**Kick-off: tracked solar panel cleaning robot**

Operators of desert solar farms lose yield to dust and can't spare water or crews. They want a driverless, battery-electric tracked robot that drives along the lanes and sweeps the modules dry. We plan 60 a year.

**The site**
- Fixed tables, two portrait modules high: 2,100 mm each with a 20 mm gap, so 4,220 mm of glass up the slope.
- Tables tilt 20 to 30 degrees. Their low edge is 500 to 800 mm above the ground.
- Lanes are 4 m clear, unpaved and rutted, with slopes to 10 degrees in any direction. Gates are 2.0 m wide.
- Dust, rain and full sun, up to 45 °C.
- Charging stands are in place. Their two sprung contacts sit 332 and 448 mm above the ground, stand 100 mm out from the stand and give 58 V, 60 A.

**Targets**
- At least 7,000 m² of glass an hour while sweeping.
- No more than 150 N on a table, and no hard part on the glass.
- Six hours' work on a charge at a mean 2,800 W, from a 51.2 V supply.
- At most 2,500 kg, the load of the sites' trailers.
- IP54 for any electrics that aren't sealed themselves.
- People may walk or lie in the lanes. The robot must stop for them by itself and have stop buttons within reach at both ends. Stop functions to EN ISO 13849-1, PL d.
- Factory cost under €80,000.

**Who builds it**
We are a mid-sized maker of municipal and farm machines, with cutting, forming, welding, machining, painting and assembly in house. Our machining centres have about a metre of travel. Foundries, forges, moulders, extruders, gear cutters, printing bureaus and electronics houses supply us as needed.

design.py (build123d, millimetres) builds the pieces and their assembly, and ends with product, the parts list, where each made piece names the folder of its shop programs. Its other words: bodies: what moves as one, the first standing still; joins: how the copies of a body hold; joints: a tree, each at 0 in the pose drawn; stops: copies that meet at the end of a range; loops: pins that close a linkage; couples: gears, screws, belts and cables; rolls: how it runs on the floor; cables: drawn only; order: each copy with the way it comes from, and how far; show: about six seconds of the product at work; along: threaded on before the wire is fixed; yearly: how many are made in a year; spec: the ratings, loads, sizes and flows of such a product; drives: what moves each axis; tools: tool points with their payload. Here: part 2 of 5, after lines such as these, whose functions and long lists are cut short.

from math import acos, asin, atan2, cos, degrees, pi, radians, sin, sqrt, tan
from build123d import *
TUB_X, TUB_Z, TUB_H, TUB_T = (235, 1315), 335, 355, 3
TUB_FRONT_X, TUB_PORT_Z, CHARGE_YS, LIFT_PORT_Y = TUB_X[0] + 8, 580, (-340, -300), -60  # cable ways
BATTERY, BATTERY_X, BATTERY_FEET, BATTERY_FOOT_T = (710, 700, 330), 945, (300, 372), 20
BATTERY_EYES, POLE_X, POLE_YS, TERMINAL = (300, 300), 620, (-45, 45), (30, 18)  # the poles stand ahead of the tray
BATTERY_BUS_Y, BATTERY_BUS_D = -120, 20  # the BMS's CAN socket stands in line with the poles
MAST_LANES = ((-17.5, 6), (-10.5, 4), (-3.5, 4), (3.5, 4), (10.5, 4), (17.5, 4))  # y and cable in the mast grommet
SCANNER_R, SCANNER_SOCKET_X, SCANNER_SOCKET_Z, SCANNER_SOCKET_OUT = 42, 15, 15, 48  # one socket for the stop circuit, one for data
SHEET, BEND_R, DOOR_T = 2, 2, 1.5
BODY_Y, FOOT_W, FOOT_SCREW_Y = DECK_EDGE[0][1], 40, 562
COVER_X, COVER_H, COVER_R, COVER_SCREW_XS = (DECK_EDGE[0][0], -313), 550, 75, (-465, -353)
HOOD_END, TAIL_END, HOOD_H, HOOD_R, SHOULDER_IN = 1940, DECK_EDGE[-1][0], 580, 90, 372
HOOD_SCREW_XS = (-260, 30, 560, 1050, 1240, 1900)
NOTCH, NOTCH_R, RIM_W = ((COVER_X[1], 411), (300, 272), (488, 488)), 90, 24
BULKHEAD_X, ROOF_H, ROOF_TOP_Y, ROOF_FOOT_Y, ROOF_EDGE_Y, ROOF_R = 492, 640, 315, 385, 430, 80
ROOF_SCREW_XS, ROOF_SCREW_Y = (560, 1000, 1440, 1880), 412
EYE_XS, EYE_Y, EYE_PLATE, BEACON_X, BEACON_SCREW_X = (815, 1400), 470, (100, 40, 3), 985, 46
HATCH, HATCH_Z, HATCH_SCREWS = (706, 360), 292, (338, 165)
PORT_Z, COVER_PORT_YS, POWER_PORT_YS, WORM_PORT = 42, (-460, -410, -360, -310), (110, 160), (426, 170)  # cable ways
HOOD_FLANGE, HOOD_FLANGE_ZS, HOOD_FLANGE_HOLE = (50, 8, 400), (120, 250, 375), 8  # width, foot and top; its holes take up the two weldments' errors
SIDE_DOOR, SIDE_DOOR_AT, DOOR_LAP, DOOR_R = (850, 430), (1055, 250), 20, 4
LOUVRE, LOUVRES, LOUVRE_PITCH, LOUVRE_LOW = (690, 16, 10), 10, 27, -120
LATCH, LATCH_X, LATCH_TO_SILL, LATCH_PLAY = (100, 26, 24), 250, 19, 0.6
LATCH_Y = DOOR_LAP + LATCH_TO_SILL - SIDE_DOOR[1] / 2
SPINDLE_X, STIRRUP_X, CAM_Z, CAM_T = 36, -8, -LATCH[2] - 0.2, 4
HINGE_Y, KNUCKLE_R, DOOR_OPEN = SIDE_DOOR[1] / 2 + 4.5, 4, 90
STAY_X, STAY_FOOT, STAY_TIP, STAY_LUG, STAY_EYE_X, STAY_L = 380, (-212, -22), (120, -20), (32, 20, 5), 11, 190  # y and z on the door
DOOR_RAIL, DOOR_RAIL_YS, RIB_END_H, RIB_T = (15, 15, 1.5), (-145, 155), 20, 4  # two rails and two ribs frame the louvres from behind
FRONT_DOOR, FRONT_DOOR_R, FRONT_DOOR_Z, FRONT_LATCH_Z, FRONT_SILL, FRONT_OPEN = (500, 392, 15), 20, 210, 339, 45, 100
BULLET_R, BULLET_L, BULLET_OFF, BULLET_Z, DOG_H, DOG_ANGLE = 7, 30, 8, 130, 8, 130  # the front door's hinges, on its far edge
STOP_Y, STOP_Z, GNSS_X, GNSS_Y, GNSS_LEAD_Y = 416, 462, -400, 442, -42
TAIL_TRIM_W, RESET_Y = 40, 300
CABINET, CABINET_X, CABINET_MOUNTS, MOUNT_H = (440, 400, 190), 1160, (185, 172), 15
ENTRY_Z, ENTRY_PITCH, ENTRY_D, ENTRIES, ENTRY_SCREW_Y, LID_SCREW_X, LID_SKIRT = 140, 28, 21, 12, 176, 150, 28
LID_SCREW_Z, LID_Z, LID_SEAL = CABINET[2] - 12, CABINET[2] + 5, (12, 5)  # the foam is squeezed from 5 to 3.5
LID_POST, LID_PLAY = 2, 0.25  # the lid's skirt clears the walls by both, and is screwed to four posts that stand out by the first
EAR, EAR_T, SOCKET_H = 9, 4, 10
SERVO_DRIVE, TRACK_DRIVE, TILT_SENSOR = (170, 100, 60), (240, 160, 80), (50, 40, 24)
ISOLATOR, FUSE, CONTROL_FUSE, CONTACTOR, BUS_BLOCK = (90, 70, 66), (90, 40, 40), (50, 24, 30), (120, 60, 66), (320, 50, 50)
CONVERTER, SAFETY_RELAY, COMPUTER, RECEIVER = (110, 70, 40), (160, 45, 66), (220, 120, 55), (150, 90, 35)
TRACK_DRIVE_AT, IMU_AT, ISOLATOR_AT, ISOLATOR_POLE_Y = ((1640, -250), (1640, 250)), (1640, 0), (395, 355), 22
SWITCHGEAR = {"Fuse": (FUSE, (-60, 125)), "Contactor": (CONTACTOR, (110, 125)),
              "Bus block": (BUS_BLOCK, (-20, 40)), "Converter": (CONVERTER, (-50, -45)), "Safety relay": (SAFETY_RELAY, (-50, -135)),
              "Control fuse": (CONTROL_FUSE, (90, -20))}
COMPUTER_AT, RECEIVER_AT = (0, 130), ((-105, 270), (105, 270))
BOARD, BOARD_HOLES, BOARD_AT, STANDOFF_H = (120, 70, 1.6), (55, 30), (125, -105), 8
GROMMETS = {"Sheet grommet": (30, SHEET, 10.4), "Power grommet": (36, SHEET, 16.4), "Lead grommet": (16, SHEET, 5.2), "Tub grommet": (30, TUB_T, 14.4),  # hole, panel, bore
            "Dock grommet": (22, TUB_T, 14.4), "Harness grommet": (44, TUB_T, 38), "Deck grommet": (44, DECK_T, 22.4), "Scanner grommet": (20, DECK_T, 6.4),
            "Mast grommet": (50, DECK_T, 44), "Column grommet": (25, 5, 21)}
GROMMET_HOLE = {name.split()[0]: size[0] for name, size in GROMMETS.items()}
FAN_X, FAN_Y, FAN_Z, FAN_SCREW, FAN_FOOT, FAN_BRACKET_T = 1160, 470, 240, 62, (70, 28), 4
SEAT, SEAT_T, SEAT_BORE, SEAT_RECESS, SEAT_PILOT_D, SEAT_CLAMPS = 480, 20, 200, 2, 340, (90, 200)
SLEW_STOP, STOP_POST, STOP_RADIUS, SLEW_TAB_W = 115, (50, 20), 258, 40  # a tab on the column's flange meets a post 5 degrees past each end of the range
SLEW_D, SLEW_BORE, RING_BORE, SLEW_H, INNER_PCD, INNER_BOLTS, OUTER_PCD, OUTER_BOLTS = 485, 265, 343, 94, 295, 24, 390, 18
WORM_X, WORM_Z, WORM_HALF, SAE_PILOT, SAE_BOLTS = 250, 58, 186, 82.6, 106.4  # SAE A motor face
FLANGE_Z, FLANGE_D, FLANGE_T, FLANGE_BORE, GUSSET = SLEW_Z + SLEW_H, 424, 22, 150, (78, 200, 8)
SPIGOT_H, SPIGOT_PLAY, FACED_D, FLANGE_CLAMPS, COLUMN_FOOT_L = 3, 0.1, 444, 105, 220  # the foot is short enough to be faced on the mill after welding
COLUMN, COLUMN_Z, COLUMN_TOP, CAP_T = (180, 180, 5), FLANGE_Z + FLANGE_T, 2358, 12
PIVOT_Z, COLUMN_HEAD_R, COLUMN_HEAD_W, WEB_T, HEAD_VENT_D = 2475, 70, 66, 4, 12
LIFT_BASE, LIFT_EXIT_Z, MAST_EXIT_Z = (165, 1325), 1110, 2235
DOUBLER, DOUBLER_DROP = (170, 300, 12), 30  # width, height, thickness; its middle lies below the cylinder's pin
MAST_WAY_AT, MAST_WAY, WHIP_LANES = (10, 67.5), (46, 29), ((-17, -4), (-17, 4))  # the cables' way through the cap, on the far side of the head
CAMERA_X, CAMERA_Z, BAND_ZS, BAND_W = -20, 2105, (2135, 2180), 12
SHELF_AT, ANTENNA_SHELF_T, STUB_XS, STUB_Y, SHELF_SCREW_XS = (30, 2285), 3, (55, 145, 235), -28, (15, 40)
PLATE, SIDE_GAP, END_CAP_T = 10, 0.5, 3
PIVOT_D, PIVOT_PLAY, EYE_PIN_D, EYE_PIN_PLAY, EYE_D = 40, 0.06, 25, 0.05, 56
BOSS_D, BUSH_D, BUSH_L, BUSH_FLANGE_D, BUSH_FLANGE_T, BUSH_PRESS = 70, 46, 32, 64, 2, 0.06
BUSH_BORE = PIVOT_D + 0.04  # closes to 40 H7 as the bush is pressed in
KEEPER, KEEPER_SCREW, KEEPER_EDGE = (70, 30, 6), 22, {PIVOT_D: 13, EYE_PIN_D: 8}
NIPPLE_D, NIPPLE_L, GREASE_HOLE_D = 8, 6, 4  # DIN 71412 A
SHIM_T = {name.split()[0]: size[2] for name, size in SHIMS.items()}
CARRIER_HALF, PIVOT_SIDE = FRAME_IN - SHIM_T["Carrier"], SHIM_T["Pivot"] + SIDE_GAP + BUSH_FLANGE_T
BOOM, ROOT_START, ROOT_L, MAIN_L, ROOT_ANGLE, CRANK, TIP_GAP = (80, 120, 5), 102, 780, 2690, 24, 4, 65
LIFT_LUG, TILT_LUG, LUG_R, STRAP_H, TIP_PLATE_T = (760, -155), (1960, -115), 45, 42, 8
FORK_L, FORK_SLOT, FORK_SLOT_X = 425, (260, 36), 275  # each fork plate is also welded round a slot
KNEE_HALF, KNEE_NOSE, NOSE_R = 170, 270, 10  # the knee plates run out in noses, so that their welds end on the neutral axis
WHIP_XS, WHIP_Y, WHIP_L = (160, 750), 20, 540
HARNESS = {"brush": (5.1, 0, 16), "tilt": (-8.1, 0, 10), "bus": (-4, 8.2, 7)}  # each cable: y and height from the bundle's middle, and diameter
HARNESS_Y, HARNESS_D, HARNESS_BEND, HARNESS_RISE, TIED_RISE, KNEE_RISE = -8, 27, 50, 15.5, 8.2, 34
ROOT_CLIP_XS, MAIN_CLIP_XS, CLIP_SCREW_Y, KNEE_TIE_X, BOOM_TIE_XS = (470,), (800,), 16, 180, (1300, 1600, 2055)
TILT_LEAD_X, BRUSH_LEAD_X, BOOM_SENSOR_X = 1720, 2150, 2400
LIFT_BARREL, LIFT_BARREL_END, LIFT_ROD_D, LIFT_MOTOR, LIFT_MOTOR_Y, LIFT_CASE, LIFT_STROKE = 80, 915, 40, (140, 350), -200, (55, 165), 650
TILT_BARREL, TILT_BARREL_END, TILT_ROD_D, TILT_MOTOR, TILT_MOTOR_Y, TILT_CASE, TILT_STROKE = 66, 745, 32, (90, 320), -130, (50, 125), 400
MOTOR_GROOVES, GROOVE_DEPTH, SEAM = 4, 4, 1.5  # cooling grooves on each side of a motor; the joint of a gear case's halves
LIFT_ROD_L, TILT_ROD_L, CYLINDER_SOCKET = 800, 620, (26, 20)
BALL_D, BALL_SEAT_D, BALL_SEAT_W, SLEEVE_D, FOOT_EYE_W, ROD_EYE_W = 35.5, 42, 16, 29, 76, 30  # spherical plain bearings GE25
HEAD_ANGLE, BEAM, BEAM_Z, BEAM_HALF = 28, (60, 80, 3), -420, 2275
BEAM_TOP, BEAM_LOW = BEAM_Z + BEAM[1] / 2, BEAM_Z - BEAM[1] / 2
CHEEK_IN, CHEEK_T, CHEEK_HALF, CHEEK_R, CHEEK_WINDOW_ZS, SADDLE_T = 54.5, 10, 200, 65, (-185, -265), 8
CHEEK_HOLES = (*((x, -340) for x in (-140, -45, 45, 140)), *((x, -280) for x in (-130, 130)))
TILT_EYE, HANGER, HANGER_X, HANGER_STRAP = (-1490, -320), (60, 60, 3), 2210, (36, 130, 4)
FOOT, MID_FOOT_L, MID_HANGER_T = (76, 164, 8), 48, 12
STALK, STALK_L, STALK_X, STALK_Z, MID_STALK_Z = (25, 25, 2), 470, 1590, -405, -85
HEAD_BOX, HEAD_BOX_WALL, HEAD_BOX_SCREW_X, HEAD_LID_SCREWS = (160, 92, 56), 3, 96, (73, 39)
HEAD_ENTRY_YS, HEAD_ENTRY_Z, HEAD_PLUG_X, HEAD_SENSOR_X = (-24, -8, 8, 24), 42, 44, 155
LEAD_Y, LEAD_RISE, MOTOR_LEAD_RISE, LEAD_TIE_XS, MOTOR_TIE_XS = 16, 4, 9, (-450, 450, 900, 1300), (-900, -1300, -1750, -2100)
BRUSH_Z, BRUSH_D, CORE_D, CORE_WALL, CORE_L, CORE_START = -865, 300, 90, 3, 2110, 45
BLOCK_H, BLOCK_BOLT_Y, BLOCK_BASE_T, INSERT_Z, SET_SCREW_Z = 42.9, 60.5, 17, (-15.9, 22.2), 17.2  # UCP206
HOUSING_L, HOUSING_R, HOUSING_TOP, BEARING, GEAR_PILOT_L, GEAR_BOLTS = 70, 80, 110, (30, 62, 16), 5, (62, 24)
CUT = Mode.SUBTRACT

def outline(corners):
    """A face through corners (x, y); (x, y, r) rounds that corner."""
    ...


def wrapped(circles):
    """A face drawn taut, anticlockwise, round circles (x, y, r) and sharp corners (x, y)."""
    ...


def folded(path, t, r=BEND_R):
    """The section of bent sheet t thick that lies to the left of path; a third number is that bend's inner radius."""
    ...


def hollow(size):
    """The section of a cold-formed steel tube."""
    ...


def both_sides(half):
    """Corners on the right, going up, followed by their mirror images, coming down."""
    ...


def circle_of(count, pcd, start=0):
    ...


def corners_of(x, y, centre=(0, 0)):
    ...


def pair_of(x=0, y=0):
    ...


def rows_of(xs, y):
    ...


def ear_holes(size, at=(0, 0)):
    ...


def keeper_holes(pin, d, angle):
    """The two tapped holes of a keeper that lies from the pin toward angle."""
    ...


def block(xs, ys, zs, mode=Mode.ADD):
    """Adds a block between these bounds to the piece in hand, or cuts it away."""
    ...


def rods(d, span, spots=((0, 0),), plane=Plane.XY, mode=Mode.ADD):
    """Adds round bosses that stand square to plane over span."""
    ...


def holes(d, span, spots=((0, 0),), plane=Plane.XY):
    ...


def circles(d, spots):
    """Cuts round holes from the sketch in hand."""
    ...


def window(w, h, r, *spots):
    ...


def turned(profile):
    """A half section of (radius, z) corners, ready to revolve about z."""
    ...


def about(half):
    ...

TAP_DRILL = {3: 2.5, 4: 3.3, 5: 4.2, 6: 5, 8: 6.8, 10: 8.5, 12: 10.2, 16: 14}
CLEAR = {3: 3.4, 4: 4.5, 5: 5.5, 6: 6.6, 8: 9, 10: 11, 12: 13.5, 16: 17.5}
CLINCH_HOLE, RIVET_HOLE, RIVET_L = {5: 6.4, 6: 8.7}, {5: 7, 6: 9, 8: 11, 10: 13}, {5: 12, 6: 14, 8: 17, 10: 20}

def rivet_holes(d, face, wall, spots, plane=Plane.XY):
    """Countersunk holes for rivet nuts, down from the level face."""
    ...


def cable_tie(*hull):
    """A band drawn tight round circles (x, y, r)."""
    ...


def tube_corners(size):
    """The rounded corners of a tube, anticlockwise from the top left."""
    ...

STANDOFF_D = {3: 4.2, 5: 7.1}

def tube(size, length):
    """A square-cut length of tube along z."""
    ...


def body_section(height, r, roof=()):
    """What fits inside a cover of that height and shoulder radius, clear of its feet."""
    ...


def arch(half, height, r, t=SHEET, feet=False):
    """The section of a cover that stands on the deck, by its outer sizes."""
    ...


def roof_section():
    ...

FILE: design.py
def make_cover_front():
    sill, lintel = FRONT_SILL, FRONT_LATCH_Z + LATCH_TO_SILL
    with BuildPart() as panel:
        with BuildSketch():
            add(body_section(COVER_H, COVER_R))
            window(FRONT_DOOR[0] - 2 * DOOR_LAP, lintel - sill, 15, (0, (sill + lintel) / 2))
            circles(22.5, [(side * STOP_Y, STOP_Z) for side in (-1, 1)])
        extrude(amount=SHEET)
    return panel.part


def cover_ports():
    return [(y, PORT_Z) for y in COVER_PORT_YS]


def isolator_ports():
    return [(y, PORT_Z) for y in POWER_PORT_YS]


def flange_screws():
    return [(side * (BODY_Y - SHEET - HOOD_FLANGE[0] / 2), z) for side in (-1, 1) for z in HOOD_FLANGE_ZS]


def cover_nuts():
    return ear_holes(COMPUTER, COMPUTER_AT) + [hole for at in RECEIVER_AT for hole in ear_holes(RECEIVER, at)]


def make_cover_back():
    with BuildPart() as panel:
        with BuildSketch():
            add(body_section(COVER_H, COVER_R))
            circles(CLINCH_HOLE[5], cover_nuts())
            circles(CLINCH_HOLE[6], flange_screws())
            circles(GROMMET_HOLE["Sheet"], cover_ports())
        extrude(amount=SHEET)
    return panel.part


def make_front_door():
    with BuildPart() as door:
        with BuildSketch():
            RectangleRounded(*FRONT_DOOR[:2], FRONT_DOOR_R)
            window(LATCH[0] + LATCH_PLAY, LATCH[1] + LATCH_PLAY, 3, (0, FRONT_LATCH_Z - FRONT_DOOR_Z))
        extrude(amount=DOOR_T)
    return door.part


def make_door_rim():
    """Half of the rim that is welded round the front door, and ground flush."""
    x, y, r = FRONT_DOOR[0] / 2, FRONT_DOOR[1] / 2, FRONT_DOOR_R - DOOR_T
    with BuildPart() as rim:
        with BuildSketch(Plane.XY.offset(DOOR_T)):
            add(folded([(0, -y), (x, -y, r), (x, y, r), (0, y)], DOOR_T))
        extrude(amount=FRONT_DOOR[2] - DOOR_T)
    return rim.part


def dog(first, last, height):
    """A sector of the hinge's barrel, between two angles."""
    with BuildPart() as sector:
        revolve(Rot(0, 0, first) * turned([(0, 0), (BULLET_R, 0), (BULLET_R, height), (0, height)]), Axis.Z, last - first)
    return sector.part


def make_bullet_pin():
    stop = dog(0, DOG_ANGLE, DOG_H - 0.2)
    with BuildPart() as half:
        rods(2 * BULLET_R, (-BULLET_L, 0))
        block(about(3), (-BULLET_OFF, 0), (-BULLET_L, 0))
        rods(6, (0, 20))
        add(stop)
    return half.part


def make_bullet_socket():  # its friction sleeve is left out
    swing = dog(-5, DOG_ANGLE + FRONT_OPEN, DOG_H)
    with BuildPart() as half:
        rods(2 * BULLET_R, (0, BULLET_L))
        block((-BULLET_OFF, 0), about(3), (DOG_H, BULLET_L))
        holes(6.1, (0, 21))
        add(swing, mode=CUT)
    return half.part


def make_far_hood_side():
    with BuildPart() as side:
        with BuildSketch(Plane.YZ.offset(COVER_X[1])):
            add(folded([(BODY_Y - FOOT_W, 0), (BODY_Y, 0), (BODY_Y, HOOD_H, HOOD_R - SHEET), (SHOULDER_IN, HOOD_H)], SHEET))
        extrude(amount=HOOD_END - COVER_X[1])
        with BuildSketch(Plane.XZ):
            add(outline([NOTCH[0], (*NOTCH[1], NOTCH_R), NOTCH[2], (NOTCH[2][0], ROOF_H), (NOTCH[0][0], ROOF_H)]))
            with Locations(SIDE_DOOR_AT):
                RectangleRounded(SIDE_DOOR[0] - 2 * DOOR_LAP, SIDE_DOOR[1] - 2 * DOOR_LAP, 15)
        extrude(amount=-BODY_Y, mode=CUT)
        holes(CLINCH_HOLE[6], (0, SHEET), [(x, FOOT_SCREW_Y) for x in HOOD_SCREW_XS])
        holes(CLINCH_HOLE[5], (HOOD_H - SHEET, HOOD_H), [(x, ROOF_SCREW_Y) for x in ROOF_SCREW_XS])
        holes(CLEAR[8], (HOOD_H - SHEET, HOOD_H), [(x, EYE_Y) for x in EYE_XS])
    return side.part


def make_near_hood_side():
    with BuildPart() as side:
        add(mirror(make_far_hood_side(), Plane.XZ, mode=Mode.PRIVATE))
    return side.part


def make_hood_flange():
    """Welded inside the front edge of a hood side, and screwed to the front cover's back."""
    width, foot, top = HOOD_FLANGE
    with BuildPart() as flange:
        with BuildSketch():
            add(outline(both_sides([(width / 2, foot, 4), (width / 2, top, 4)])))
            circles(HOOD_FLANGE_HOLE, [(0, z) for z in HOOD_FLANGE_ZS])
        extrude(amount=SHEET)
    return flange.part


def make_notch_rim():
    (x0, z0), (x1, z1), (x2, z2) = NOTCH
    with BuildPart() as rim:
        with BuildSketch():
            add(folded([(x2, z2), (x1, z1, NOTCH_R), (x0 + 0.01 * (x1 - x0), z0 + 0.01 * (z1 - z0))], SHEET))
        extrude(amount=RIM_W / 2, both=True)
    return rim.part


def make_bulkhead():
    with BuildPart() as wall:
        with BuildSketch():
            add(body_section(HOOD_H, HOOD_R, roof_section()))
            window(HATCH[0] - 60, HATCH[1] - 60, 20, (0, HATCH_Z))
            circles(CLINCH_HOLE[5], corners_of(*HATCH_SCREWS, (0, HATCH_Z)))
            circles(GROMMET_HOLE["Sheet"], [*cover_ports(), WORM_PORT])
            circles(GROMMET_HOLE["Power"], isolator_ports())
        extrude(amount=SHEET)
    return wall.part


def make_hatch():
    with BuildPart() as hatch:
        with BuildSketch():
            RectangleRounded(*HATCH, 10)
            circles(CLEAR[5], corners_of(*HATCH_SCREWS))
        extrude(amount=SHEET)
    return hatch.part


def make_hood_hoop():
    with BuildPart() as hoop:
        with BuildSketch():
            add(body_section(HOOD_H, HOOD_R, roof_section()))
            window(2 * BODY_Y - 180, HOOD_H - 140, 60, (0, HOOD_H / 2 - 10))
        extrude(amount=SHEET)
    return hoop.part


def make_tail_wrap():
    with BuildPart() as wrap:
        with BuildSketch(Plane.YZ.offset(HOOD_END)):
            add(arch(BODY_Y, HOOD_H, HOOD_R))
        extrude(amount=TAIL_END - HOOD_END)
    return wrap.part


def make_tail_panel():
    with BuildPart() as panel:
        with BuildSketch():
            add(outline(both_sides([(BODY_Y - SHEET, 0), (BODY_Y - SHEET, HOOD_H - SHEET, HOOD_R - SHEET)])))
            circles(22.5, [(y, STOP_Z) for y in (*about(STOP_Y), RESET_Y)])
        extrude(amount=SHEET)
    return panel.part


def make_tail_trim():
    with BuildPart() as trim:
        with BuildSketch(Plane.YZ.offset(HOOD_END + 2)):
            add(arch(BODY_Y + SHEET, HOOD_H + SHEET, HOOD_R + SHEET))
        extrude(amount=TAIL_TRIM_W)
    return trim.part


def make_roof():
    with BuildPart() as roof:
        with BuildSketch(Plane.YZ.offset(NOTCH[2][0])):
            add(folded(both_sides([(ROOF_EDGE_Y, HOOD_H + SHEET), (ROOF_FOOT_Y, HOOD_H + SHEET), (ROOF_TOP_Y, ROOF_H, ROOF_R)]), SHEET))
        extrude(amount=HOOD_END - NOTCH[2][0])
        holes(CLEAR[5], (HOOD_H, HOOD_H + SHEET), rows_of(ROOF_SCREW_XS, ROOF_SCREW_Y))
        holes(CLINCH_HOLE[5], (ROOF_H - SHEET, ROOF_H), [(BEACON_X + x, y) for x, y in pair_of(x=BEACON_SCREW_X)])
        holes(16, (ROOF_H - SHEET, ROOF_H), [(BEACON_X, 0)])
    return roof.part


def louvre_rows():
    return [LOUVRE_LOW + k * LOUVRE_PITCH for k in range(LOUVRES)]


def make_side_door():
    length, width, height = LOUVRE
    with BuildPart() as hood:
        with BuildSketch(Plane.XZ.offset(width / 2)):
            add(outline(both_sides([(length / 2, 0), (length / 2 - height, height)])))
        extrude(amount=-width)
        split(bisect_by=Plane((0, width / 2, 0), z_dir=(0, height, width)), keep=Keep.BOTTOM)
    with BuildPart() as door:
        with BuildSketch():
            RectangleRounded(*SIDE_DOOR, DOOR_R)
            window(LATCH[0] + LATCH_PLAY, LATCH[1] + LATCH_PLAY, 3, (-LATCH_X, LATCH_Y), (LATCH_X, LATCH_Y))
        extrude(amount=DOOR_T)
        with Locations(*((0, y) for y in louvre_rows())):
            add(Pos(0, 0, DOOR_T) * hood.part)
            block(about(length / 2), about(width / 2), (-1, 0), CUT)
            add(hood.part, mode=CUT)
    return door.part


def hinge_leaf(way, seat, knuckles):
    """Half of a continuous hinge about x; its leaf lies on the level seat."""
    half = SIDE_DOOR[0] / 2
    with BuildPart() as leaf:
        block(about(half), (way * (KNUCKLE_R + 0.2), way * 14), (seat, seat + 1.5))
        for k in knuckles:
            span = (half * (k / 2.5 - 1) + 0.1, half * ((k + 1) / 2.5 - 1) - 0.1)
            rods(2 * KNUCKLE_R, span, [(0, KNUCKLE_R)], Plane.YZ)
            block(span, (way * 2, way * 5), (seat, seat + 1.5))
    return leaf.part


def make_hinge_fixed():
    with BuildPart() as leaf:
        add(hinge_leaf(1, 0, (0, 2, 4)))
        rods(4, about(SIDE_DOOR[0] / 2), [(0, KNUCKLE_R)], Plane.YZ)
    return leaf.part


def make_hinge_leaf():
    with BuildPart() as leaf:
        add(hinge_leaf(-1, DOOR_T, (1, 3)))
        holes(4.1, about(SIDE_DOOR[0] / 2), [(0, KNUCKLE_R)], Plane.YZ)
    return leaf.part


def stay_line(angle):
    """From the gas spring's foot to its tip, in the door's y and z, with the door open by angle."""
    hinge = Vector(HINGE_Y, KNUCKLE_R)
    return hinge + (Vector(STAY_TIP) - hinge).rotate(Axis.Z, -angle) - Vector(STAY_FOOT)


def make_stay_lug():
    base, height, t = STAY_LUG
    with BuildPart() as lug:
        with BuildSketch():
            add(wrapped([(-base / 2, height), (0, 0, 11), (base / 2, height)]))
            Circle(CLEAR[8] / 2, mode=CUT)
        extrude(amount=t)
    return lug.part


def make_door_rib():  # deepest where the gas spring pushes
    (y, z), (low, high) = STAY_TIP, (rail + side * (DOOR_RAIL[0] / 2 + 4) for rail, side in zip(DOOR_RAIL_YS, (-1, 1)))
    with BuildPart() as rib:
        with BuildSketch():
            add(wrapped([(low, 0), (low + 4, 4 - RIB_END_H, 4), (y, z, 11), (high - 4, 4 - RIB_END_H, 4), (high, 0)]))
            circles(CLEAR[8], [STAY_TIP])
        extrude(amount=RIB_T)
    return rib.part


def make_door_rail():
    return tube(DOOR_RAIL, 2 * STAY_X)


def make_stay_stud():
    with BuildPart() as stud:
        rods(8, (-STAY_EYE_X - 8, 14))
        rods(13, (5.1 - STAY_EYE_X, 0))
        rods(13, (-STAY_EYE_X - 8, -STAY_EYE_X - 5.1))
    return stud.part


def make_gas_spring():
    with BuildPart() as spring:
        rods(18, (-STAY_L, -12), plane=Plane.YZ)
        rods(8, (-12, 0), plane=Plane.YZ)
        rods(18, about(5))
        holes(15.1, (10 - STAY_L, -20), plane=Plane.YZ)
        holes(8.1, (-STAY_L, -20), plane=Plane.YZ)
        holes(8.1, about(5))
    return spring.part


def make_gas_spring_rod():
    piston = stay_line(DOOR_OPEN).length + 10 - STAY_L
    with BuildPart() as rod:
        rods(8, (0, piston), plane=Plane.YZ)
        rods(15, (piston, piston + 12), plane=Plane.YZ)
        rods(18, about(5))
        holes(8.1, about(5))
    return rod.part


def make_latch():
    with BuildPart() as latch:
        with BuildSketch():
            RectangleRounded(LATCH[0] + 12, LATCH[1] + 8, 6)
        extrude(amount=4)
        with BuildSketch():
            RectangleRounded(*LATCH[:2], 3)
        extrude(amount=-LATCH[2])
        block((-35, -13), about(10), (-20, 4), CUT)
        block((-47, -13), about(10), (-20, 0), CUT)  # the undercut of the finger pull
        holes(14.1, (-LATCH[2], 4), [(SPINDLE_X, 0)])
        holes(5, (-LATCH[2], -12), [(STIRRUP_X, 0)])
    return latch.part


def make_latch_spindle():
    with BuildPart() as spindle:
        rods(18, (4, 6))
        rods(14, (CAM_Z, 4))
        block(about(4), about(4), (CAM_Z - CAM_T + 0.2, CAM_Z))
        holes(6, (CAM_Z - CAM_T, CAM_Z + 10))
        block(about(3), about(3), (-2, 6), CUT)
    return spindle.part


def make_latch_stirrup():
    half = LATCH[1] / 2 + 3
    with BuildPart() as stirrup:
        with BuildSketch(Plane.YZ):
            add(folded([(-half, -DOOR_T), (-half, -LATCH[2] - SHEET), (half, -LATCH[2] - SHEET), (half, -DOOR_T)], SHEET, 1))
        extrude(amount=28, both=True)
        holes(CLEAR[5], (-LATCH[2] - SHEET, -LATCH[2]))
    return stirrup.part


def latch_cam(grip):
    with BuildPart() as cam:
        block(about(10), (-LATCH_TO_SILL - 10, 10), (CAM_Z - CAM_T, CAM_Z))
        block(about(10), (-LATCH_TO_SILL - 10, -LATCH_TO_SILL - 3), (CAM_Z, -grip))
        block(about(4.05), about(4.05), (CAM_Z - CAM_T, CAM_Z), CUT)
    return cam.part


def make_side_cam():
    return latch_cam(DOOR_T + SHEET)


def make_front_cam():
    return latch_cam(FRONT_DOOR[2] + SHEET)


def make_eye_bolt():
    with BuildPart() as eye:
        with Locations(Pos(0, 0, 18) * Rot(90, 0, 0)):
            Torus(14, 4)
        rods(20, (0, 6))
        rods(8, (-13, 0))
    return eye.part


def make_eye_plate():
    with BuildPart() as plate:
        with BuildSketch():
            RectangleRounded(*EYE_PLATE[:2], 8)
            Circle(CLEAR[8] / 2, mode=CUT)
        extrude(amount=-EYE_PLATE[2])
    return plate.part


def make_stop_body():
    with BuildPart() as guard:
        with BuildSketch():
            RectangleRounded(70, 70, 14)
        extrude(amount=26)
        holes(52, (8, 26))
        rods(22, (-40, 0))
        holes(14, (-10, 8))
    return guard.part


def make_stop_button():
    with BuildPart() as button:
        revolve(turned([(0, -10), (7, -10), (7, 22), (20, 24), (20, 36, 6), (0, 38)]), Axis.Z)
    return button.part


def make_reset_button():
    with BuildPart() as button:
        revolve(turned([(0, -40), (11, -40), (11, 0), (15, 0), (15, 8, 2), (11, 8), (11, 6), (0, 6)]), Axis.Z)
    return button.part


def make_gnss_antenna():
    with BuildPart() as antenna:
        revolve(turned([(0, -16), (6, -16), (6, 0), (15, 0), (15, 6), (11, 8), (11, 76), (30, 86), (72, 90), (72, 98), (45, 112, 90), (0, 114)]), Axis.Z)
        rods(11, (68, 90), [(0, GNSS_LEAD_Y)])
    return antenna.part


def make_beacon_base():
    with BuildPart() as base:
        rods(108, (0, 4))
        rods(78, (0, 52))
        rods(70, (52, 60))
        rods(71.2, (57, 60))  # the bead that the lens snaps over
        holes(CLEAR[5], (0, 4), pair_of(x=BEACON_SCREW_X))
    return base.part


def make_beacon_lens():
    with BuildPart() as lens:
        revolve(turned([(35, 52), (38, 52), (37, 150, 10), (0, 150), (0, 147), (34, 147, 7)]), Axis.Z)
        holes(70, (52, 57))
        holes(71.2, (57, 60))
    return lens.part


def make_scanner():
    with BuildPart() as scanner:
        revolve(turned([(0, -RIVET_L[10]), (5, -RIVET_L[10]), (5, 0), (SCANNER_R, 0), (SCANNER_R, 30), (34, 66, 6), (0, 66)]), Axis.Z)
        rods(12, (0, SCANNER_SOCKET_OUT), [(x, SCANNER_SOCKET_Z) for x in about(SCANNER_SOCKET_X)], Plane.XZ)
    return scanner.part


# Electrics

def sockets_of(size, count):
    return [(size[0] * ((k + 0.5) / count - 0.5), 0) for k in range(count)]


def unit(size, sockets, fins=0):
    """A sealed unit with two mounting ears and a row of keyed sockets on top."""
    length, width, height = size
    with BuildPart() as case:
        with BuildSketch():
            RectangleRounded(length + 4 * EAR, min(width, 30), 4)
            circles(CLEAR[5], ear_holes(size))
        extrude(amount=EAR_T)
        with BuildSketch():
            RectangleRounded(length, width, 5)
        extrude(amount=height)
        for side in (-1, 1):
            for k in range(fins):
                block(about(length / 2), (side * (18 + 10 * k), side * (24 + 10 * k)), (height - 18, height), CUT)
        if sockets:
            rods(min(26, width - 4, length / sockets - 4), (height, height + SOCKET_H), sockets_of(size, sockets))
    return case.part


LEADS = {"Fuse": ("fused", "plus"), "Contactor": ("isolated", "mirror", "coil", "control", "feed"), "Control fuse": ("control", "converter"),  # by socket, from the front
         "Bus block": ("brush", "slew", "minus", "return", "tilt", "lift", "feed", "near track", "far track"), "Converter": ("return", "relay", "supply", "converter"),
         "Safety relay": ("front stops", "mirror", "status", "front scanner", "rear scanner", "coil", "rear stops", "torque off", "relay")}
SOCKETS = {"Servo drive": 6, "Track drive": 6, "Computer": 6, "Receiver": 6, "Tilt sensor": 2, **{name: len(leads) for name, leads in LEADS.items()}}


def make_servo_drive():
    return unit(SERVO_DRIVE, SOCKETS["Servo drive"], fins=3)


def make_track_drive():
    return unit(TRACK_DRIVE, SOCKETS["Track drive"], fins=6)


def make_computer():
    return unit(COMPUTER, SOCKETS["Computer"], fins=4)


def make_receiver():
    return unit(RECEIVER, SOCKETS["Receiver"])


def make_tilt_sensor():
    return unit(TILT_SENSOR, SOCKETS["Tilt sensor"])


def make_switchgear(name):
    return unit(SWITCHGEAR[name][0], SOCKETS[name])


def make_isolator():
    with BuildPart() as isolator:
        add(unit(ISOLATOR, 0))
        rods(50, (ISOLATOR[2], ISOLATOR[2] + 6))
        block(about(25), about(6), (ISOLATOR[2] + 6, ISOLATOR[2] + 28))
        rods(26, (0, ISOLATOR[1] / 2 + SOCKET_H), [(x, PORT_Z) for x in about(ISOLATOR_POLE_Y)], Plane.XZ)
    return isolator.part


def make_grommet(name):
    """Stands on the panel's underside."""
    hole, panel, bore = (size / 2 for size in GROMMETS[name])
    low, high, lip = -2, 2 * panel + 2, hole + min(1.5, hole / 5)
    with BuildPart() as grommet:
        revolve(turned([(bore, low), (hole, low), (lip, 0), (hole, 0), (hole, 2 * panel), (lip, 2 * panel), (hole, high), (bore, high)]), Axis.Z)
    return grommet.part


def laned_grommet(name, lanes):
    """A split grommet that grips each cable in a lane (x, y, d) of its own."""
    through = (-2, GROMMETS[name][1] + 2)
    with BuildPart() as grommet:
        add(make_grommet(name))
        rods(GROMMETS[name][0], through)
        for x, y, d in lanes:
            holes(d, through, [(x, y)])
    return grommet.part


def make_mast_grommet():
    return laned_grommet("Mast grommet", [(0, y, d) for y, d in MAST_LANES])


def make_harness_grommet():
    return laned_grommet("Harness grommet", [(y, -out, d) for y, out, d in HARNESS.values()])


def make_battery():
    length, width, height = BATTERY
    with BuildPart() as battery:
        with BuildSketch():
            RectangleRounded(length, width, 15)
        extrude(amount=height)
        for x in about(BATTERY_FEET[0]):
            block((x - 30, x + 30), about(BATTERY_FEET[1] + 14), (0, BATTERY_FOOT_T))
        holes(10, (0, BATTERY_FOOT_T), corners_of(*BATTERY_FEET))
        holes(8, (height - 16, height), corners_of(*BATTERY_EYES))
        rods(TERMINAL[0], (height, height + TERMINAL[1]), [(POLE_X - BATTERY_X, y) for y in POLE_YS])
        rods(BATTERY_BUS_D, (height, height + TERMINAL[1]), [(POLE_X - BATTERY_X, BATTERY_BUS_Y)])
        rods(TERMINAL[0], (-length / 2 - TERMINAL[1], 0), [(y, TUB_PORT_Z - TUB_Z - TUB_T) for y in CHARGE_YS], Plane.YZ)
    return battery.part


def cabinet_nuts():
    return [hole for size, at in SWITCHGEAR.values() for hole in ear_holes(size, at)]


def make_cabinet():
    length, width, height = CABINET
    with BuildPart() as cabinet:
        with BuildSketch(Plane.YZ):
            add(folded([(-width / 2, height), (-width / 2, 0), (width / 2, 0), (width / 2, height)], SHEET))
        extrude(amount=length / 2, both=True)
        holes(CLINCH_HOLE[5], (0, SHEET), cabinet_nuts())
        holes(CLEAR[6], (0, SHEET), corners_of(*CABINET_MOUNTS))
        holes(STANDOFF_D[3], (0, SHEET), corners_of(*BOARD_HOLES, BOARD_AT))
        holes(STANDOFF_D[5], about(width), [(x, LID_SCREW_Z) for x in about(LID_SCREW_X)], Plane.XZ)
    return cabinet.part


def make_cabinet_end():
    """Welded tight into the cabinet, along the floor and both walls."""
    half = CABINET[1] / 2 - SHEET
    with BuildPart() as end:
        with BuildSketch():
            add(outline(both_sides([(half, SHEET, BEND_R), (half, CABINET[2])])))
            window(ENTRIES * ENTRY_PITCH - 4, ENTRY_D + 5, 5, (0, ENTRY_Z))
            circles(CLINCH_HOLE[5], [(y, ENTRY_Z) for y in about(ENTRY_SCREW_Y)])
        extrude(amount=-SHEET)
    return end.part

def make_cabinet_lid():
    """The corners of its skirt stay open: they lie outside the seal."""
    x, y = (side / 2 + LID_POST + LID_PLAY + DOOR_T for side in CABINET[:2])
    relief = BEND_R + DOOR_T + 0.5
    with BuildPart() as lid:
        for plane, half, run in ((Plane.YZ, y, x), (Plane.XZ, x, y)):
            with BuildSketch(plane):
                add(folded([(-half, LID_SKIRT), (-half, 0), (half, 0), (half, LID_SKIRT)], DOOR_T))
            extrude(amount=run - relief, both=True)
        holes(CLEAR[5], about(CABINET[1]), [(at, LID_Z - LID_SCREW_Z) for at in about(LID_SCREW_X)], Plane.XZ)
    return lid.part


def make_lid_seal():
    length, width = (side + 2 * LID_PLAY for side in CABINET[:2])
    with BuildPart() as seal:
        with BuildSketch(Plane.XY.offset(DOOR_T)):
            Rectangle(length, width)
            Rectangle(length - 2 * LID_SEAL[0], width - 2 * LID_SEAL[0], mode=CUT)
        extrude(amount=LID_SEAL[1])
    return seal.part


def entry_y(k):
    return (k - (ENTRIES - 1) / 2) * ENTRY_PITCH


def make_entry_plate():  # its split, its gasket and the insert that grips each cable are left out
    with BuildPart() as plate:
        with BuildSketch():
            RectangleRounded(2 * ENTRY_SCREW_Y + 16, ENTRY_D + 19, 5)
            circles(ENTRY_D, [(entry_y(k), 0) for k in range(ENTRIES)])
            circles(CLEAR[5], pair_of(x=ENTRY_SCREW_Y))
        extrude(amount=5)
    return plate.part


def make_rubber_mount():
    with BuildPart() as mount:
        rods(20, (0, MOUNT_H))
        rods(6, (-8, 0))
        holes(6, (MOUNT_H - 8, MOUNT_H))
    return mount.part


def make_board():
    with BuildPart() as board:
        with BuildSketch():
            Rectangle(*BOARD[:2])
            circles(3.2, corners_of(*BOARD_HOLES))
        extrude(amount=BOARD[2])
    return board.part


def make_vehicle_board():
    return make_board()


def make_head_board():
    return make_board()


def make_fan_bracket():
    with BuildPart() as bracket:
        with BuildSketch(Plane.YZ):
            add(folded([(-FAN_FOOT[1] - 14, 0), (0, 0), (0, FAN_Z + 90)], FAN_BRACKET_T, 5))
        extrude(amount=90, both=True)
        holes(140, about(FAN_BRACKET_T), [(0, FAN_Z)], Plane.XZ)
        holes(CLEAR[5], about(FAN_BRACKET_T), corners_of(FAN_SCREW, FAN_SCREW, (0, FAN_Z)), Plane.XZ)
        holes(CLEAR[5], (0, FAN_BRACKET_T), [(x, -FAN_FOOT[1]) for x in about(FAN_FOOT[0])])
    return bracket.part


def make_fan():
    with BuildPart() as fan:
        with BuildSketch():
            RectangleRounded(150, 150, 10)
            Circle(70, mode=CUT)
            circles(5, corners_of(FAN_SCREW, FAN_SCREW))
        extrude(amount=50)
        rods(56, (0, 44))
        for y in range(-48, 49, 12):  # finger guards
            for span in ((0, 2), (48, 50)):
                block(about(74), (y - 1.5, y + 1.5), span)
        with Locations(*(Rot(0, 0, 72 * k) * Pos(44, 0, 24) * Rot(35, 0, 0) for k in range(5))):
            Box(42, 40, 2)
    return fan.part


# Slew drive. The worm and its motor lie along their own z.

def make_slew_housing():
    bore, race, rim, pilot = SLEW_BORE / 2, RING_BORE / 2 - 0.1, SLEW_D / 2, SEAT_PILOT_D / 2 - 0.05
    worm = [(WORM_X, WORM_Z)]
    with BuildPart() as housing:
        revolve(turned([(bore, 0), (pilot, 0), (pilot, 6), (rim, 6), (rim, 82), (bore, 82)]), Axis.Z)
        rods(100, about(WORM_HALF - 16), worm, Plane.XZ)
        block((WORM_X - 70, WORM_X + 70), (WORM_HALF - 20, WORM_HALF), (WORM_Z - 50, WORM_Z + 50))
        revolve(turned([(race, 14), (rim - 8, 14), (rim - 8, 75), (215.5, 75), (215.5, SLEW_H), (race, SLEW_H)]), Axis.Z, mode=CUT)
        holes(58.4, (-WORM_HALF, WORM_HALF - 30), worm, Plane.XZ)
        holes(SAE_PILOT, (-WORM_HALF, 7 - WORM_HALF), worm, Plane.XZ)
        holes(12, (-WORM_HALF, 20 - WORM_HALF), [(WORM_X + x, WORM_Z) for x in about(SAE_BOLTS / 2)], Plane.XZ)
        holes(16, (0, 34), circle_of(INNER_BOLTS, INNER_PCD))
    return housing.part


def make_slew_ring():
    with BuildPart() as ring:
        revolve(turned([(RING_BORE / 2, 14.2), (215, 14.2), (215, 36), (220.8, 38), (220.8, 74), (215, 74.8), (215, SLEW_H), (RING_BORE / 2, SLEW_H)]), Axis.Z)
        holes(16, (SLEW_H - 34, SLEW_H), circle_of(OUTER_BOLTS, OUTER_PCD, 10))
    return ring.part


def make_slew_worm():
    with BuildPart() as worm:
        rods(58, (10, 2 * WORM_HALF - 31))
        holes(25.5, (10, 62))
        block((0, 15.8), about(3.2), (10, 62), CUT)
    return worm.part


def make_slew_motor():
    with BuildPart() as motor:
        with BuildSketch():
            SlotOverall(136, 96)
            circles(CLEAR[12], pair_of(x=SAE_BOLTS / 2))
        extrude(amount=-14)
        rods(SAE_PILOT - 0.05, (0, 6))
        rods(80, (-110, 0))
        with BuildSketch(Plane.XY.offset(-110)):
            RectangleRounded(80, 80, 14)
        extrude(amount=-170)
        rods(76, (-325, -280))  # the brake
        rods(24, (-55, 0), [(0, -240)], Plane.XZ)
        holes(47, (-240, -120))
        holes(25.6, (-260, 6))
    return motor.part


def make_slew_rotor():
    with BuildPart() as rotor:
        rods(25.4, (-255, 56))
        rods(46, (-239.8, -120.2))
        block((0, 15.5), about(3.2), (16, 52))
    return rotor.part


# Column

def make_column_flange():
    """Stands on its faced ring; the spigot enters the slew ring, and the tab points forward."""
    spigot = (RING_BORE - SPIGOT_PLAY) / 2
    with BuildPart() as flange:
        with BuildSketch(Plane.XY.offset(-SPIGOT_H)):
            Circle(FLANGE_D / 2)
            RectangleRounded(STOP_RADIUS + STOP_POST[1] / 2, SLEW_TAB_W, 4, align=(Align.MAX, Align.CENTER))
            Circle(FLANGE_BORE / 2, mode=CUT)
            circles(CLEAR[16], circle_of(OUTER_BOLTS, OUTER_PCD, 10))
            circles(CLEAR[8], corners_of(FLANGE_CLAMPS, FLANGE_CLAMPS))  # for holding it on the mill
        extrude(amount=SPIGOT_H + FLANGE_T)
        revolve(turned([(spigot - 1, -SPIGOT_H), (FACED_D / 2, -SPIGOT_H), (FACED_D / 2, 0), (spigot, 0), (spigot, 1 - SPIGOT_H)]), Axis.Z, mode=CUT)
    return flange.part


def make_column_foot():
    return tube(COLUMN, COLUMN_FOOT_L)


def make_gusset():
    reach, height, t = GUSSET
    with BuildPart() as gusset:
        with BuildSketch():
            add(outline([(12, 0), (reach, 0), (reach, 15), (15, height), (0, height), (0, 12)]))
        extrude(amount=t / 2, both=True)
    return gusset.part


def shelf_screws():
    return [(SHELF_AT[0] + x, SHELF_AT[1] + STUB_Y) for x in SHELF_SCREW_XS]


def column_exits():
    return [(0, LIFT_EXIT_Z), (CAMERA_X + 25, MAST_EXIT_Z)]


def make_column_tube():
    with BuildPart() as column:
        extrude(Pos(0, 0, COLUMN_TOP) * hollow(COLUMN), amount=COLUMN_Z + COLUMN_FOOT_L - COLUMN_TOP)
        rivet_holes(6, COLUMN[1] / 2, COLUMN[2], shelf_screws(), Plane.XZ)
        holes(GROMMET_HOLE["Column"], (0, COLUMN[1]), column_exits(), Plane.XZ)
    return column.part


def make_column_cap():
    with BuildPart() as cap:
        with BuildSketch():
            RectangleRounded(COLUMN[0] + 8, COLUMN[1] + 8, 12)
            window(*MAST_WAY, 6, MAST_WAY_AT)
        extrude(amount=CAP_T)
    return cap.part


def make_cap_grommet():
    """Split; it shuts the cap against rain, and holds the cables that hang in the column."""
    through = (-3, CAP_T + 3)
    with BuildPart() as grommet:
        with BuildSketch():
            RectangleRounded(*MAST_WAY, 6)
        extrude(amount=CAP_T)
        with BuildSketch(Plane.XY.offset(through[0]), Plane.XY.offset(CAP_T)):
            RectangleRounded(MAST_WAY[0] + 3, MAST_WAY[1] + 3, 6)
        extrude(amount=3)
        for y, out, d in HARNESS.values():
            holes(d, through, [(-out, y)])
        holes(4, through, WHIP_LANES)
    return grommet.part


def head_outline(r):
    """From the column's cap, round the pivot."""
    low = COLUMN_TOP + CAP_T - PIVOT_Z
    return wrapped([(-r, low), (r, low), (0, 0, r)])


def make_column_cheek():
    with BuildPart() as cheek:
        with BuildSketch():
            add(head_outline(COLUMN_HEAD_R))
            Circle(BOSS_D / 2 + 0.15, mode=CUT)
        extrude(amount=PLATE / 2, both=True)
    return cheek.part


def make_column_web():
    """Rolled to the cheeks' outline and welded between them, it closes the head against rain and sand."""
    with BuildPart() as web:
        with BuildSketch():
            add(head_outline(COLUMN_HEAD_R))
            add(head_outline(COLUMN_HEAD_R - WEB_T), mode=CUT)
        extrude(amount=COLUMN_HEAD_W / 2 - PLATE, both=True)
        holes(HEAD_VENT_D, (0, COLUMN_HEAD_R), [(COLUMN_TOP + CAP_T - PIVOT_Z, 0)], Plane.YZ)  # vent and drain, under the boom
    return web.part


def pinned_plate(shape, pin, d, keeper_angle, t=PLATE):
    """A plate with a pin's bore and the two tapped holes of its keeper."""
    with BuildPart() as plate:
        with BuildSketch():
            add(shape)
            circles(d, [pin])
            circles(8, keeper_holes(pin, d, keeper_angle))
        extrude(amount=t / 2, both=True)
    return plate.part


def make_column_doubler():
    """Welded all round, its long edges onto the tube's corners: it takes the lift cylinder's thrust into the side walls."""
    with BuildPart() as doubler:
        with BuildSketch():
            RectangleRounded(*DOUBLER[:2], 30)
        extrude(amount=DOUBLER[2])
    return doubler.part


def make_column_lug():
    root = COLUMN[0] / 2 + DOUBLER[2] - LIFT_BASE[0]
    return pinned_plate(wrapped([(root, -110), (0, 0, LUG_R), (root, LUG_R + 5)]), (0, 0), EYE_PIN_D, 180)


def make_antenna_shelf():
    with BuildPart() as shelf:
        with BuildSketch(Plane.YZ):
            add(folded([(0, -46), (0, 0), (-48, 0)], ANTENNA_SHELF_T, 3))
        extrude(amount=STUB_XS[-1] + 25)
        holes(CLEAR[10], (-ANTENNA_SHELF_T, 0), [(x, STUB_Y) for x in STUB_XS])
        holes(CLEAR[6], (0, ANTENNA_SHELF_T), [(x, STUB_Y) for x in SHELF_SCREW_XS], Plane.XZ)
    return shelf.part


def make_stub_antenna():
    with BuildPart() as antenna:
        revolve(turned([(0, -45), (5, -45), (5, 0), (10, 0), (10, 20), (8, 24), (7, 100, 6), (0, 100)]), Axis.Z)
    return antenna.part


def make_camera():
    with BuildPart() as camera:
        block(about(45), (-4, 0), (15, 92))
        block(about(22), (-40, -4), (40, 68))
        with Locations((0, -68)):
            add(revolve(turned([(0, 0), (52, 0), (52, 70, 16), (0, 70)]), Axis.Z, mode=Mode.PRIVATE))
        rods(11, (60, 200), [(-22, -75)])
    return camera.part


def make_camera_dome():
    with BuildPart() as dome:
        revolve(turned([(0, -54), (47, -54, 40), (47, 0), (0, 0)]), Axis.Z)
    return dome.part


def make_band():
    half, r = COLUMN[0] / 2, 2 * COLUMN[2]
    inside = lambda t: [*((x, y, r + t) for x, y in ((half - r, r - half), (half - r, half - r), (r - half, half - r), (r - half, r - half))),
                        *((CAMERA_X + x, -half - 3, 1 + t) for x in about(45))]
    with BuildPart() as band:
        with BuildSketch():
            add(wrapped(inside(0.8)))
            add(wrapped(inside(0)), mode=CUT)
        extrude(amount=BAND_W / 2, both=True)
        block((-15, 15), (half + 0.4, half + 12), about(BAND_W / 2))
    return band.part


# Pivots. A pin's z = 0 is the outer face of the plate that carries its keeper.

def boss(length):
    r, bore, half = BOSS_D / 2, BUSH_D / 2, length / 2
    with BuildPart() as piece:
        revolve(turned([(bore, 1 - half), (bore + 1, -half), (r - 1, -half), (r, 1 - half), (r, half - 1), (r - 1, half), (bore + 1, half), (bore, half - 1)]), Axis.Z)
    return piece.part


COLUMN_BOSS_L, TIP_BOSS_L = BOOM[0] - 2 * PIVOT_SIDE, 2 * (CHEEK_IN - PIVOT_SIDE)


def make_column_boss():
    return boss(COLUMN_BOSS_L)


def make_tip_boss():
    blank = boss(TIP_BOSS_L)
    with BuildPart() as piece:
        add(blank)
        holes(NIPPLE_D, (-BOSS_D / 2, 0), plane=Plane.XZ)  # greases the room between the bushes
    return piece.part


def make_bush():
    r, bore = (BUSH_D + BUSH_PRESS) / 2, BUSH_BORE / 2
    with BuildPart() as bush:
        revolve(turned([(bore, -BUSH_L), (r - 0.5, -BUSH_L), (r, 1.5 - BUSH_L), (r, 0), (BUSH_FLANGE_D / 2, 0), (BUSH_FLANGE_D / 2, BUSH_FLANGE_T),
                        (bore + 0.5, BUSH_FLANGE_T), (bore, BUSH_FLANGE_T - 0.5)]), Axis.Z)
    return bush.part


PINS = {"boom": (PIVOT_D, PIVOT_PLAY, BOOM[0] + 2 * PLATE), "head": (PIVOT_D, PIVOT_PLAY, 2 * (CHEEK_IN + CHEEK_T)),
        "cylinder": (EYE_PIN_D, EYE_PIN_PLAY, BOOM[0] + 2 * PLATE), "short": (EYE_PIN_D, EYE_PIN_PLAY, BEAM[0] + 2 * PLATE)}
PIN_HEAD, PIN_TAIL, PIN_SLOT_W = 14, 3, KEEPER[2] + 0.4
GREASE_Z, NIPPLE_TAP_DEPTH = -PINS["boom"][2] / 2, NIPPLE_L + 2
GREASE_WAY_L = PIN_HEAD - GREASE_Z + 2 * GREASE_HOLE_D


def pin(d, play, grip):
    with BuildPart() as piece:
        rods(d - play, (-grip - PIN_TAIL, PIN_HEAD))
        chamfer(piece.edges().filter_by(GeomType.CIRCLE), 1.5)
        with BuildSketch(Plane.XZ):
            with Locations((KEEPER_EDGE[d] - 0.2, KEEPER[2] / 2)):
                RectangleRounded(d, PIN_SLOT_W, 0.5, align=(Align.MIN, Align.CENTER))
        extrude(amount=d, both=True, mode=CUT)
    return piece.part


def make_boom_pin():
    blank = pin(*PINS["boom"])
    with BuildPart() as piece:
        add(blank)
        holes(NIPPLE_D, (PIN_HEAD, PIN_HEAD - NIPPLE_TAP_DEPTH))
        holes(TAP_DRILL[NIPPLE_D], (PIN_HEAD, PIN_HEAD - GREASE_WAY_L))  # takes the grease to the room between the bushes
        holes(GREASE_HOLE_D, (0, PIVOT_D), [(0, GREASE_Z)], Plane.YZ)
    return piece.part


def make_head_pin():
    return pin(*PINS["head"])


def make_cylinder_pin():
    return pin(*PINS["cylinder"])


def make_short_pin():
    return pin(*PINS["short"])


def make_keeper():
    with BuildPart() as keeper:
        with BuildSketch():
            RectangleRounded(KEEPER[1], KEEPER[0], 4)
            circles(CLEAR[8], [(2, y) for y in about(KEEPER_SCREW)])
        extrude(amount=KEEPER[2])
    return keeper.part


# Boom

def mitre(x, way):
    """The plane of the knee's joint; its normal points out of the tube."""
    return Plane((x, 0, 0), z_dir=(way * cos(radians(CRANK / 2)), 0, -sin(radians(CRANK / 2))))


def root_tube_nuts():
    return {8: [(x, WHIP_Y) for x in WHIP_XS], 6: [(x, CLIP_SCREW_Y) for x in ROOT_CLIP_XS]}


def make_root_tube():
    with BuildPart() as piece:
        extrude(Plane.YZ.offset(ROOT_START) * hollow(BOOM), amount=ROOT_L)
        split(bisect_by=mitre(ROOT_L, 1), keep=Keep.BOTTOM)
        for d, spots in root_tube_nuts().items():
            rivet_holes(d, BOOM[1] / 2, BOOM[2], spots)
    return piece.part


def main_tube_nuts():
    return {6: [(x, CLIP_SCREW_Y) for x in MAIN_CLIP_XS], 5: ear_holes(TILT_SENSOR, (BOOM_SENSOR_X, 0))}


def make_main_tube():
    with BuildPart() as piece:
        extrude(Plane.YZ.offset(-10) * hollow(BOOM), amount=MAIN_L - TIP_GAP + 10)
        split(bisect_by=mitre(0, -1), keep=Keep.BOTTOM)
        for d, spots in main_tube_nuts().items():
            rivet_holes(d, BOOM[1] / 2, BOOM[2], spots)
    return piece.part


def make_fork_plate():
    with BuildSketch() as shape:
        add(wrapped([(0, 0, 60), (FORK_L, -STRAP_H + 20, 20), (FORK_L, STRAP_H - 20, 20)]))
        with Locations((FORK_SLOT_X, 0)):
            SlotOverall(*FORK_SLOT, mode=CUT)
    return pinned_plate(shape.sketch, (0, 0), PIVOT_D, 0)


def make_knee_plate():
    past = lambda x, z: tuple(Vector(ROOT_L, 0) + Vector(x, z).rotate(Axis.Z, -CRANK))[:2]
    with BuildSketch() as shape:
        add(wrapped([(ROOT_L - KNEE_NOSE, 0, NOSE_R), (ROOT_L - KNEE_HALF, -STRAP_H), past(KNEE_HALF, -STRAP_H), (*past(KNEE_NOSE, 0), NOSE_R),
                     past(KNEE_HALF, STRAP_H), (ROOT_L, STRAP_H), (ROOT_L - KNEE_HALF, STRAP_H)]))
        add(wrapped([(ROOT_L - KNEE_HALF, -STRAP_H), (*LIFT_LUG, LUG_R), past(KNEE_HALF, -STRAP_H), (ROOT_L, 0)]))
    return pinned_plate(shape.sketch, LIFT_LUG, EYE_PIN_D, 90)


def make_tilt_lug():
    x = TILT_LUG[0]
    return pinned_plate(wrapped([(*TILT_LUG, LUG_R), (x + 70, -20, 10), (x - 70, -20, 10)]), TILT_LUG, EYE_PIN_D, 90)


def make_tip_plate():
    with BuildPart() as plate:
        with BuildSketch():
            add(wrapped([(0, 0, 58), (-230, STRAP_H - 20, 20), (-230, 20 - STRAP_H, 20)]))
            Circle(BOSS_D / 2 + 0.15, mode=CUT)
        extrude(amount=TIP_PLATE_T / 2, both=True)
    return plate.part


def end_cap(size):
    with BuildPart() as cap:
        with BuildSketch():
            RectangleRounded(size[0] - size[2], size[1] - size[2], 1.5 * size[2])
            circles(6, [(0, 4 * size[2] - size[1] / 2)])  # vent and drain
        extrude(amount=END_CAP_T)
    return cap.part


def make_boom_cap():
    return end_cap(BOOM)


def make_whip():
    with BuildPart() as whip:
        revolve(turned([(0, -RIVET_L[8]), (4, -RIVET_L[8]), (4, 0), (10, 0), (10, 40), (6.5, 50), (4.5, WHIP_L, 4), (0, WHIP_L)]), Axis.Z)
    return whip.part


def make_clip():
    r = HARNESS_D / 2
    with BuildPart() as clip:
        rods(2 * r + 4, about(10), [(HARNESS_Y, HARNESS_RISE)], Plane.YZ)
        block(about(10), (HARNESS_Y, CLIP_SCREW_Y + 8), (0, 3))
        holes(2 * r, about(10), [(HARNESS_Y, HARNESS_RISE)], Plane.YZ)
        holes(CLEAR[6], (0, 3), [(0, CLIP_SCREW_Y)])
    return clip.part


def tied_harness():
    return [(HARNESS_Y + y, BOOM[1] / 2 + TIED_RISE + out, d / 2) for y, out, d in (HARNESS["brush"], HARNESS["bus"])]


def make_boom_tie():
    return cable_tie(*tied_harness(), *tube_corners(BOOM))


def make_knee_tie():
    corners, plate = tube_corners(BOOM), lambda side: [(side * (BOOM[0] / 2 + PLATE), -side * z, 0.1) for z in (STRAP_H - 2, 2 - STRAP_H)]
    return cable_tie(*tied_harness(), corners[0], *plate(-1), *corners[1:3], *plate(1), corners[3])


# Electric cylinders with fold-back servo motors

def ball_seat():
    """Cuts the outer race of a spherical bearing into the eye in hand."""
    Sphere(BALL_D / 2 + 0.05, rotation=(90, 0, 0), mode=CUT)
    for side in (-1, 1):
        holes(BALL_SEAT_D, (side * BALL_SEAT_W / 2, side * BOOM[0]), plane=Plane.XZ)


def eye_ball(span):  # with the two sleeves that centre it between its lugs
    half = span / 2 - SHIM_T["Eye"] - SIDE_GAP / 2
    with BuildPart() as ball:
        Sphere(BALL_D / 2, rotation=(90, 0, 0))
        rods(SLEEVE_D, about(half), plane=Plane.XZ)
        holes(EYE_PIN_D, about(half), plane=Plane.XZ)
    return ball.part


def make_eye_ball():
    return eye_ball(BOOM[0])


def make_short_ball():
    return eye_ball(BEAM[0])


def cylinder_case(barrel, end, rod, motor, motor_y, case, socket):
    """The foot's eye is wide, so that the lugs keep the case from rolling by more than about 4 degrees."""
    size, top = motor
    middle, plan = (0, (motor_y + barrel / 2 - size / 2) / 2), (size + 12, barrel / 2 + size / 2 - motor_y + 16)
    with BuildPart() as piece:
        rods(EYE_D, about(FOOT_EYE_W / 2), plane=Plane.XZ)
        block(about(EYE_D / 2 - 3), about(FOOT_EYE_W / 2 - 6), (0, case[0]))
        with BuildSketch(Plane.XY.offset(case[0])):
            with Locations(middle):
                RectangleRounded(*plan, 10)
        extrude(amount=case[1] - case[0])
        with BuildSketch(Plane.XY.offset(sum(case) / 2)):
            with Locations(middle):
                Rectangle(*plan)
                RectangleRounded(*(side - 2 * SEAM for side in plan), 10 - SEAM, mode=CUT)
        extrude(amount=SEAM, mode=CUT)
        with BuildSketch(Plane.XY.offset(case[1])):
            RectangleRounded(barrel, barrel, barrel / 5)
            with PolarLocations(barrel / 2, 4):
                Rectangle(6, 6, mode=CUT)
        extrude(amount=end - case[1])
        with BuildSketch(Plane.XY.offset(end)):
            RectangleRounded(barrel + 4, barrel + 4, barrel / 6)
        extrude(amount=-30)
        with BuildSketch(Plane.XY.offset(case[1])):
            with Locations((0, motor_y)):
                RectangleRounded(size, size, size / 3)
                with PolarLocations(size / 2, 4):
                    with GridLocations(1, size / 8, 1, MOTOR_GROOVES):
                        Rectangle(2 * GROOVE_DEPTH, size / 16, mode=CUT)
        extrude(amount=top - 35 - case[1])
        rods(0.8 * size, (case[1], top), [(0, motor_y)])
        rods(size / 10, (case[1], case[1] + size / 12), corners_of(0.46 * size, 0.46 * size, (0, motor_y)))  # heads of the motor's screws
        rods(size / 16, (top, top + size / 30), corners_of(0.22 * size, 0.22 * size, (0, motor_y)))  # and of its end cover's
        rods(CYLINDER_SOCKET[0], (-1, CYLINDER_SOCKET[1]), plane=socket)
        holes(rod + 0.2, (case[1] - 10, end))
        ball_seat()
    return piece.part


def cylinder_rod(d, length):
    with BuildPart() as rod:
        rods(d, (-length, -EYE_D / 2 - 4))
        rods(ROD_EYE_W - 4, (-EYE_D, 0))
        rods(EYE_D, about(ROD_EYE_W / 2), plane=Plane.XZ)
        holes(d - 12, (-length, -EYE_D))
        ball_seat()
    return rod.part


LIFT_SOCKET = Plane((0, LIFT_MOTOR_Y, LIFT_CASE[0]), z_dir=(0, 0, -1))
TILT_SOCKET = Plane((TILT_MOTOR[0] / 2 + 6, TILT_MOTOR_Y, sum(TILT_CASE) / 2), z_dir=(1, 0, 0))


def make_lift_case():
    return cylinder_case(LIFT_BARREL, LIFT_BARREL_END, LIFT_ROD_D, LIFT_MOTOR, LIFT_MOTOR_Y, LIFT_CASE, LIFT_SOCKET)


def make_lift_rod():
    return cylinder_rod(LIFT_ROD_D, LIFT_ROD_L)


def make_tilt_case():
    return cylinder_case(TILT_BARREL, TILT_BARREL_END, TILT_ROD_D, TILT_MOTOR, TILT_MOTOR_Y, TILT_CASE, TILT_SOCKET)


def make_tilt_rod():
    return cylinder_rod(TILT_ROD_D, TILT_ROD_L)


# Head

def make_beam():
    return tube(BEAM, 2 * BEAM_HALF)


def make_beam_cap():
    return end_cap(BEAM)


def saddle_taps():
    return pair_of(x=HEAD_BOX_SCREW_X) + ear_holes(TILT_SENSOR, (HEAD_SENSOR_X, 0))


def make_saddle():
    with BuildPart() as saddle:
        with BuildSketch():
            RectangleRounded(2 * CHEEK_HALF + 30, 2 * (CHEEK_IN + CHEEK_T) + 24, 10)
            circles(5, saddle_taps())
        extrude(amount=SADDLE_T)
    return saddle.part


def make_head_cheek():
    low = BEAM_TOP + SADDLE_T
    with BuildSketch() as shape:
        add(wrapped([(-CHEEK_HALF, low), (CHEEK_HALF, low), (0, 0, CHEEK_R)]))
        window(26, 50, 12, *((x, z) for x in (-60, 0, 60) for z in CHEEK_WINDOW_ZS))
        circles(CLEAR[8], CHEEK_HOLES)
    return pinned_plate(shape.sketch, (0, 0), PIVOT_D, 90, CHEEK_T)


def make_head_lug():
    x = TILT_EYE[0]
    return pinned_plate(wrapped([(x - 45, BEAM_Z, 10), (x + 75, BEAM_Z, 10), (*TILT_EYE, LUG_R - 5)]), TILT_EYE, EYE_PIN_D, 270)


def make_drive_hanger():
    return tube(HANGER, BEAM_LOW - BRUSH_Z - HOUSING_TOP - FOOT[2])


def make_end_hanger():
    return tube(HANGER, BEAM_LOW - BRUSH_Z - BLOCK_H - FOOT[2])


def make_middle_hanger():
    length = BEAM_LOW - BRUSH_Z - BLOCK_H - FOOT[2]
    with BuildPart() as hanger:
        with BuildSketch():
            add(outline(both_sides([(42, 0), (42, length - 40), (BEAM[0] / 2 - 6, length)])))
            window(44, 130, 10, (0, 175))
            window(44, 60, 10, (0, 62))
        extrude(amount=MID_HANGER_T / 2, both=True)
    return hanger.part


def make_hanger_strap():
    with BuildPart() as strap:
        with BuildSketch():
            RectangleRounded(*HANGER_STRAP[:2], 10)
        extrude(amount=HANGER_STRAP[2] / 2, both=True)
    return strap.part


def hanger_foot(length):
    with BuildPart() as foot:
        with BuildSketch():
            RectangleRounded(length, FOOT[1], 10)
            circles(CLEAR[12], pair_of(y=BLOCK_BOLT_Y))
        extrude(amount=FOOT[2])
    return foot.part


def make_hanger_foot():
    return hanger_foot(FOOT[0])


def make_middle_foot():
    return hanger_foot(MID_FOOT_L)


def make_stalk():
    return tube(STALK, STALK_L)


def make_stalk_tie():
    return cable_tie(*tube_corners(STALK), (0, STALK[1] / 2 + LEAD_RISE, 2.5))
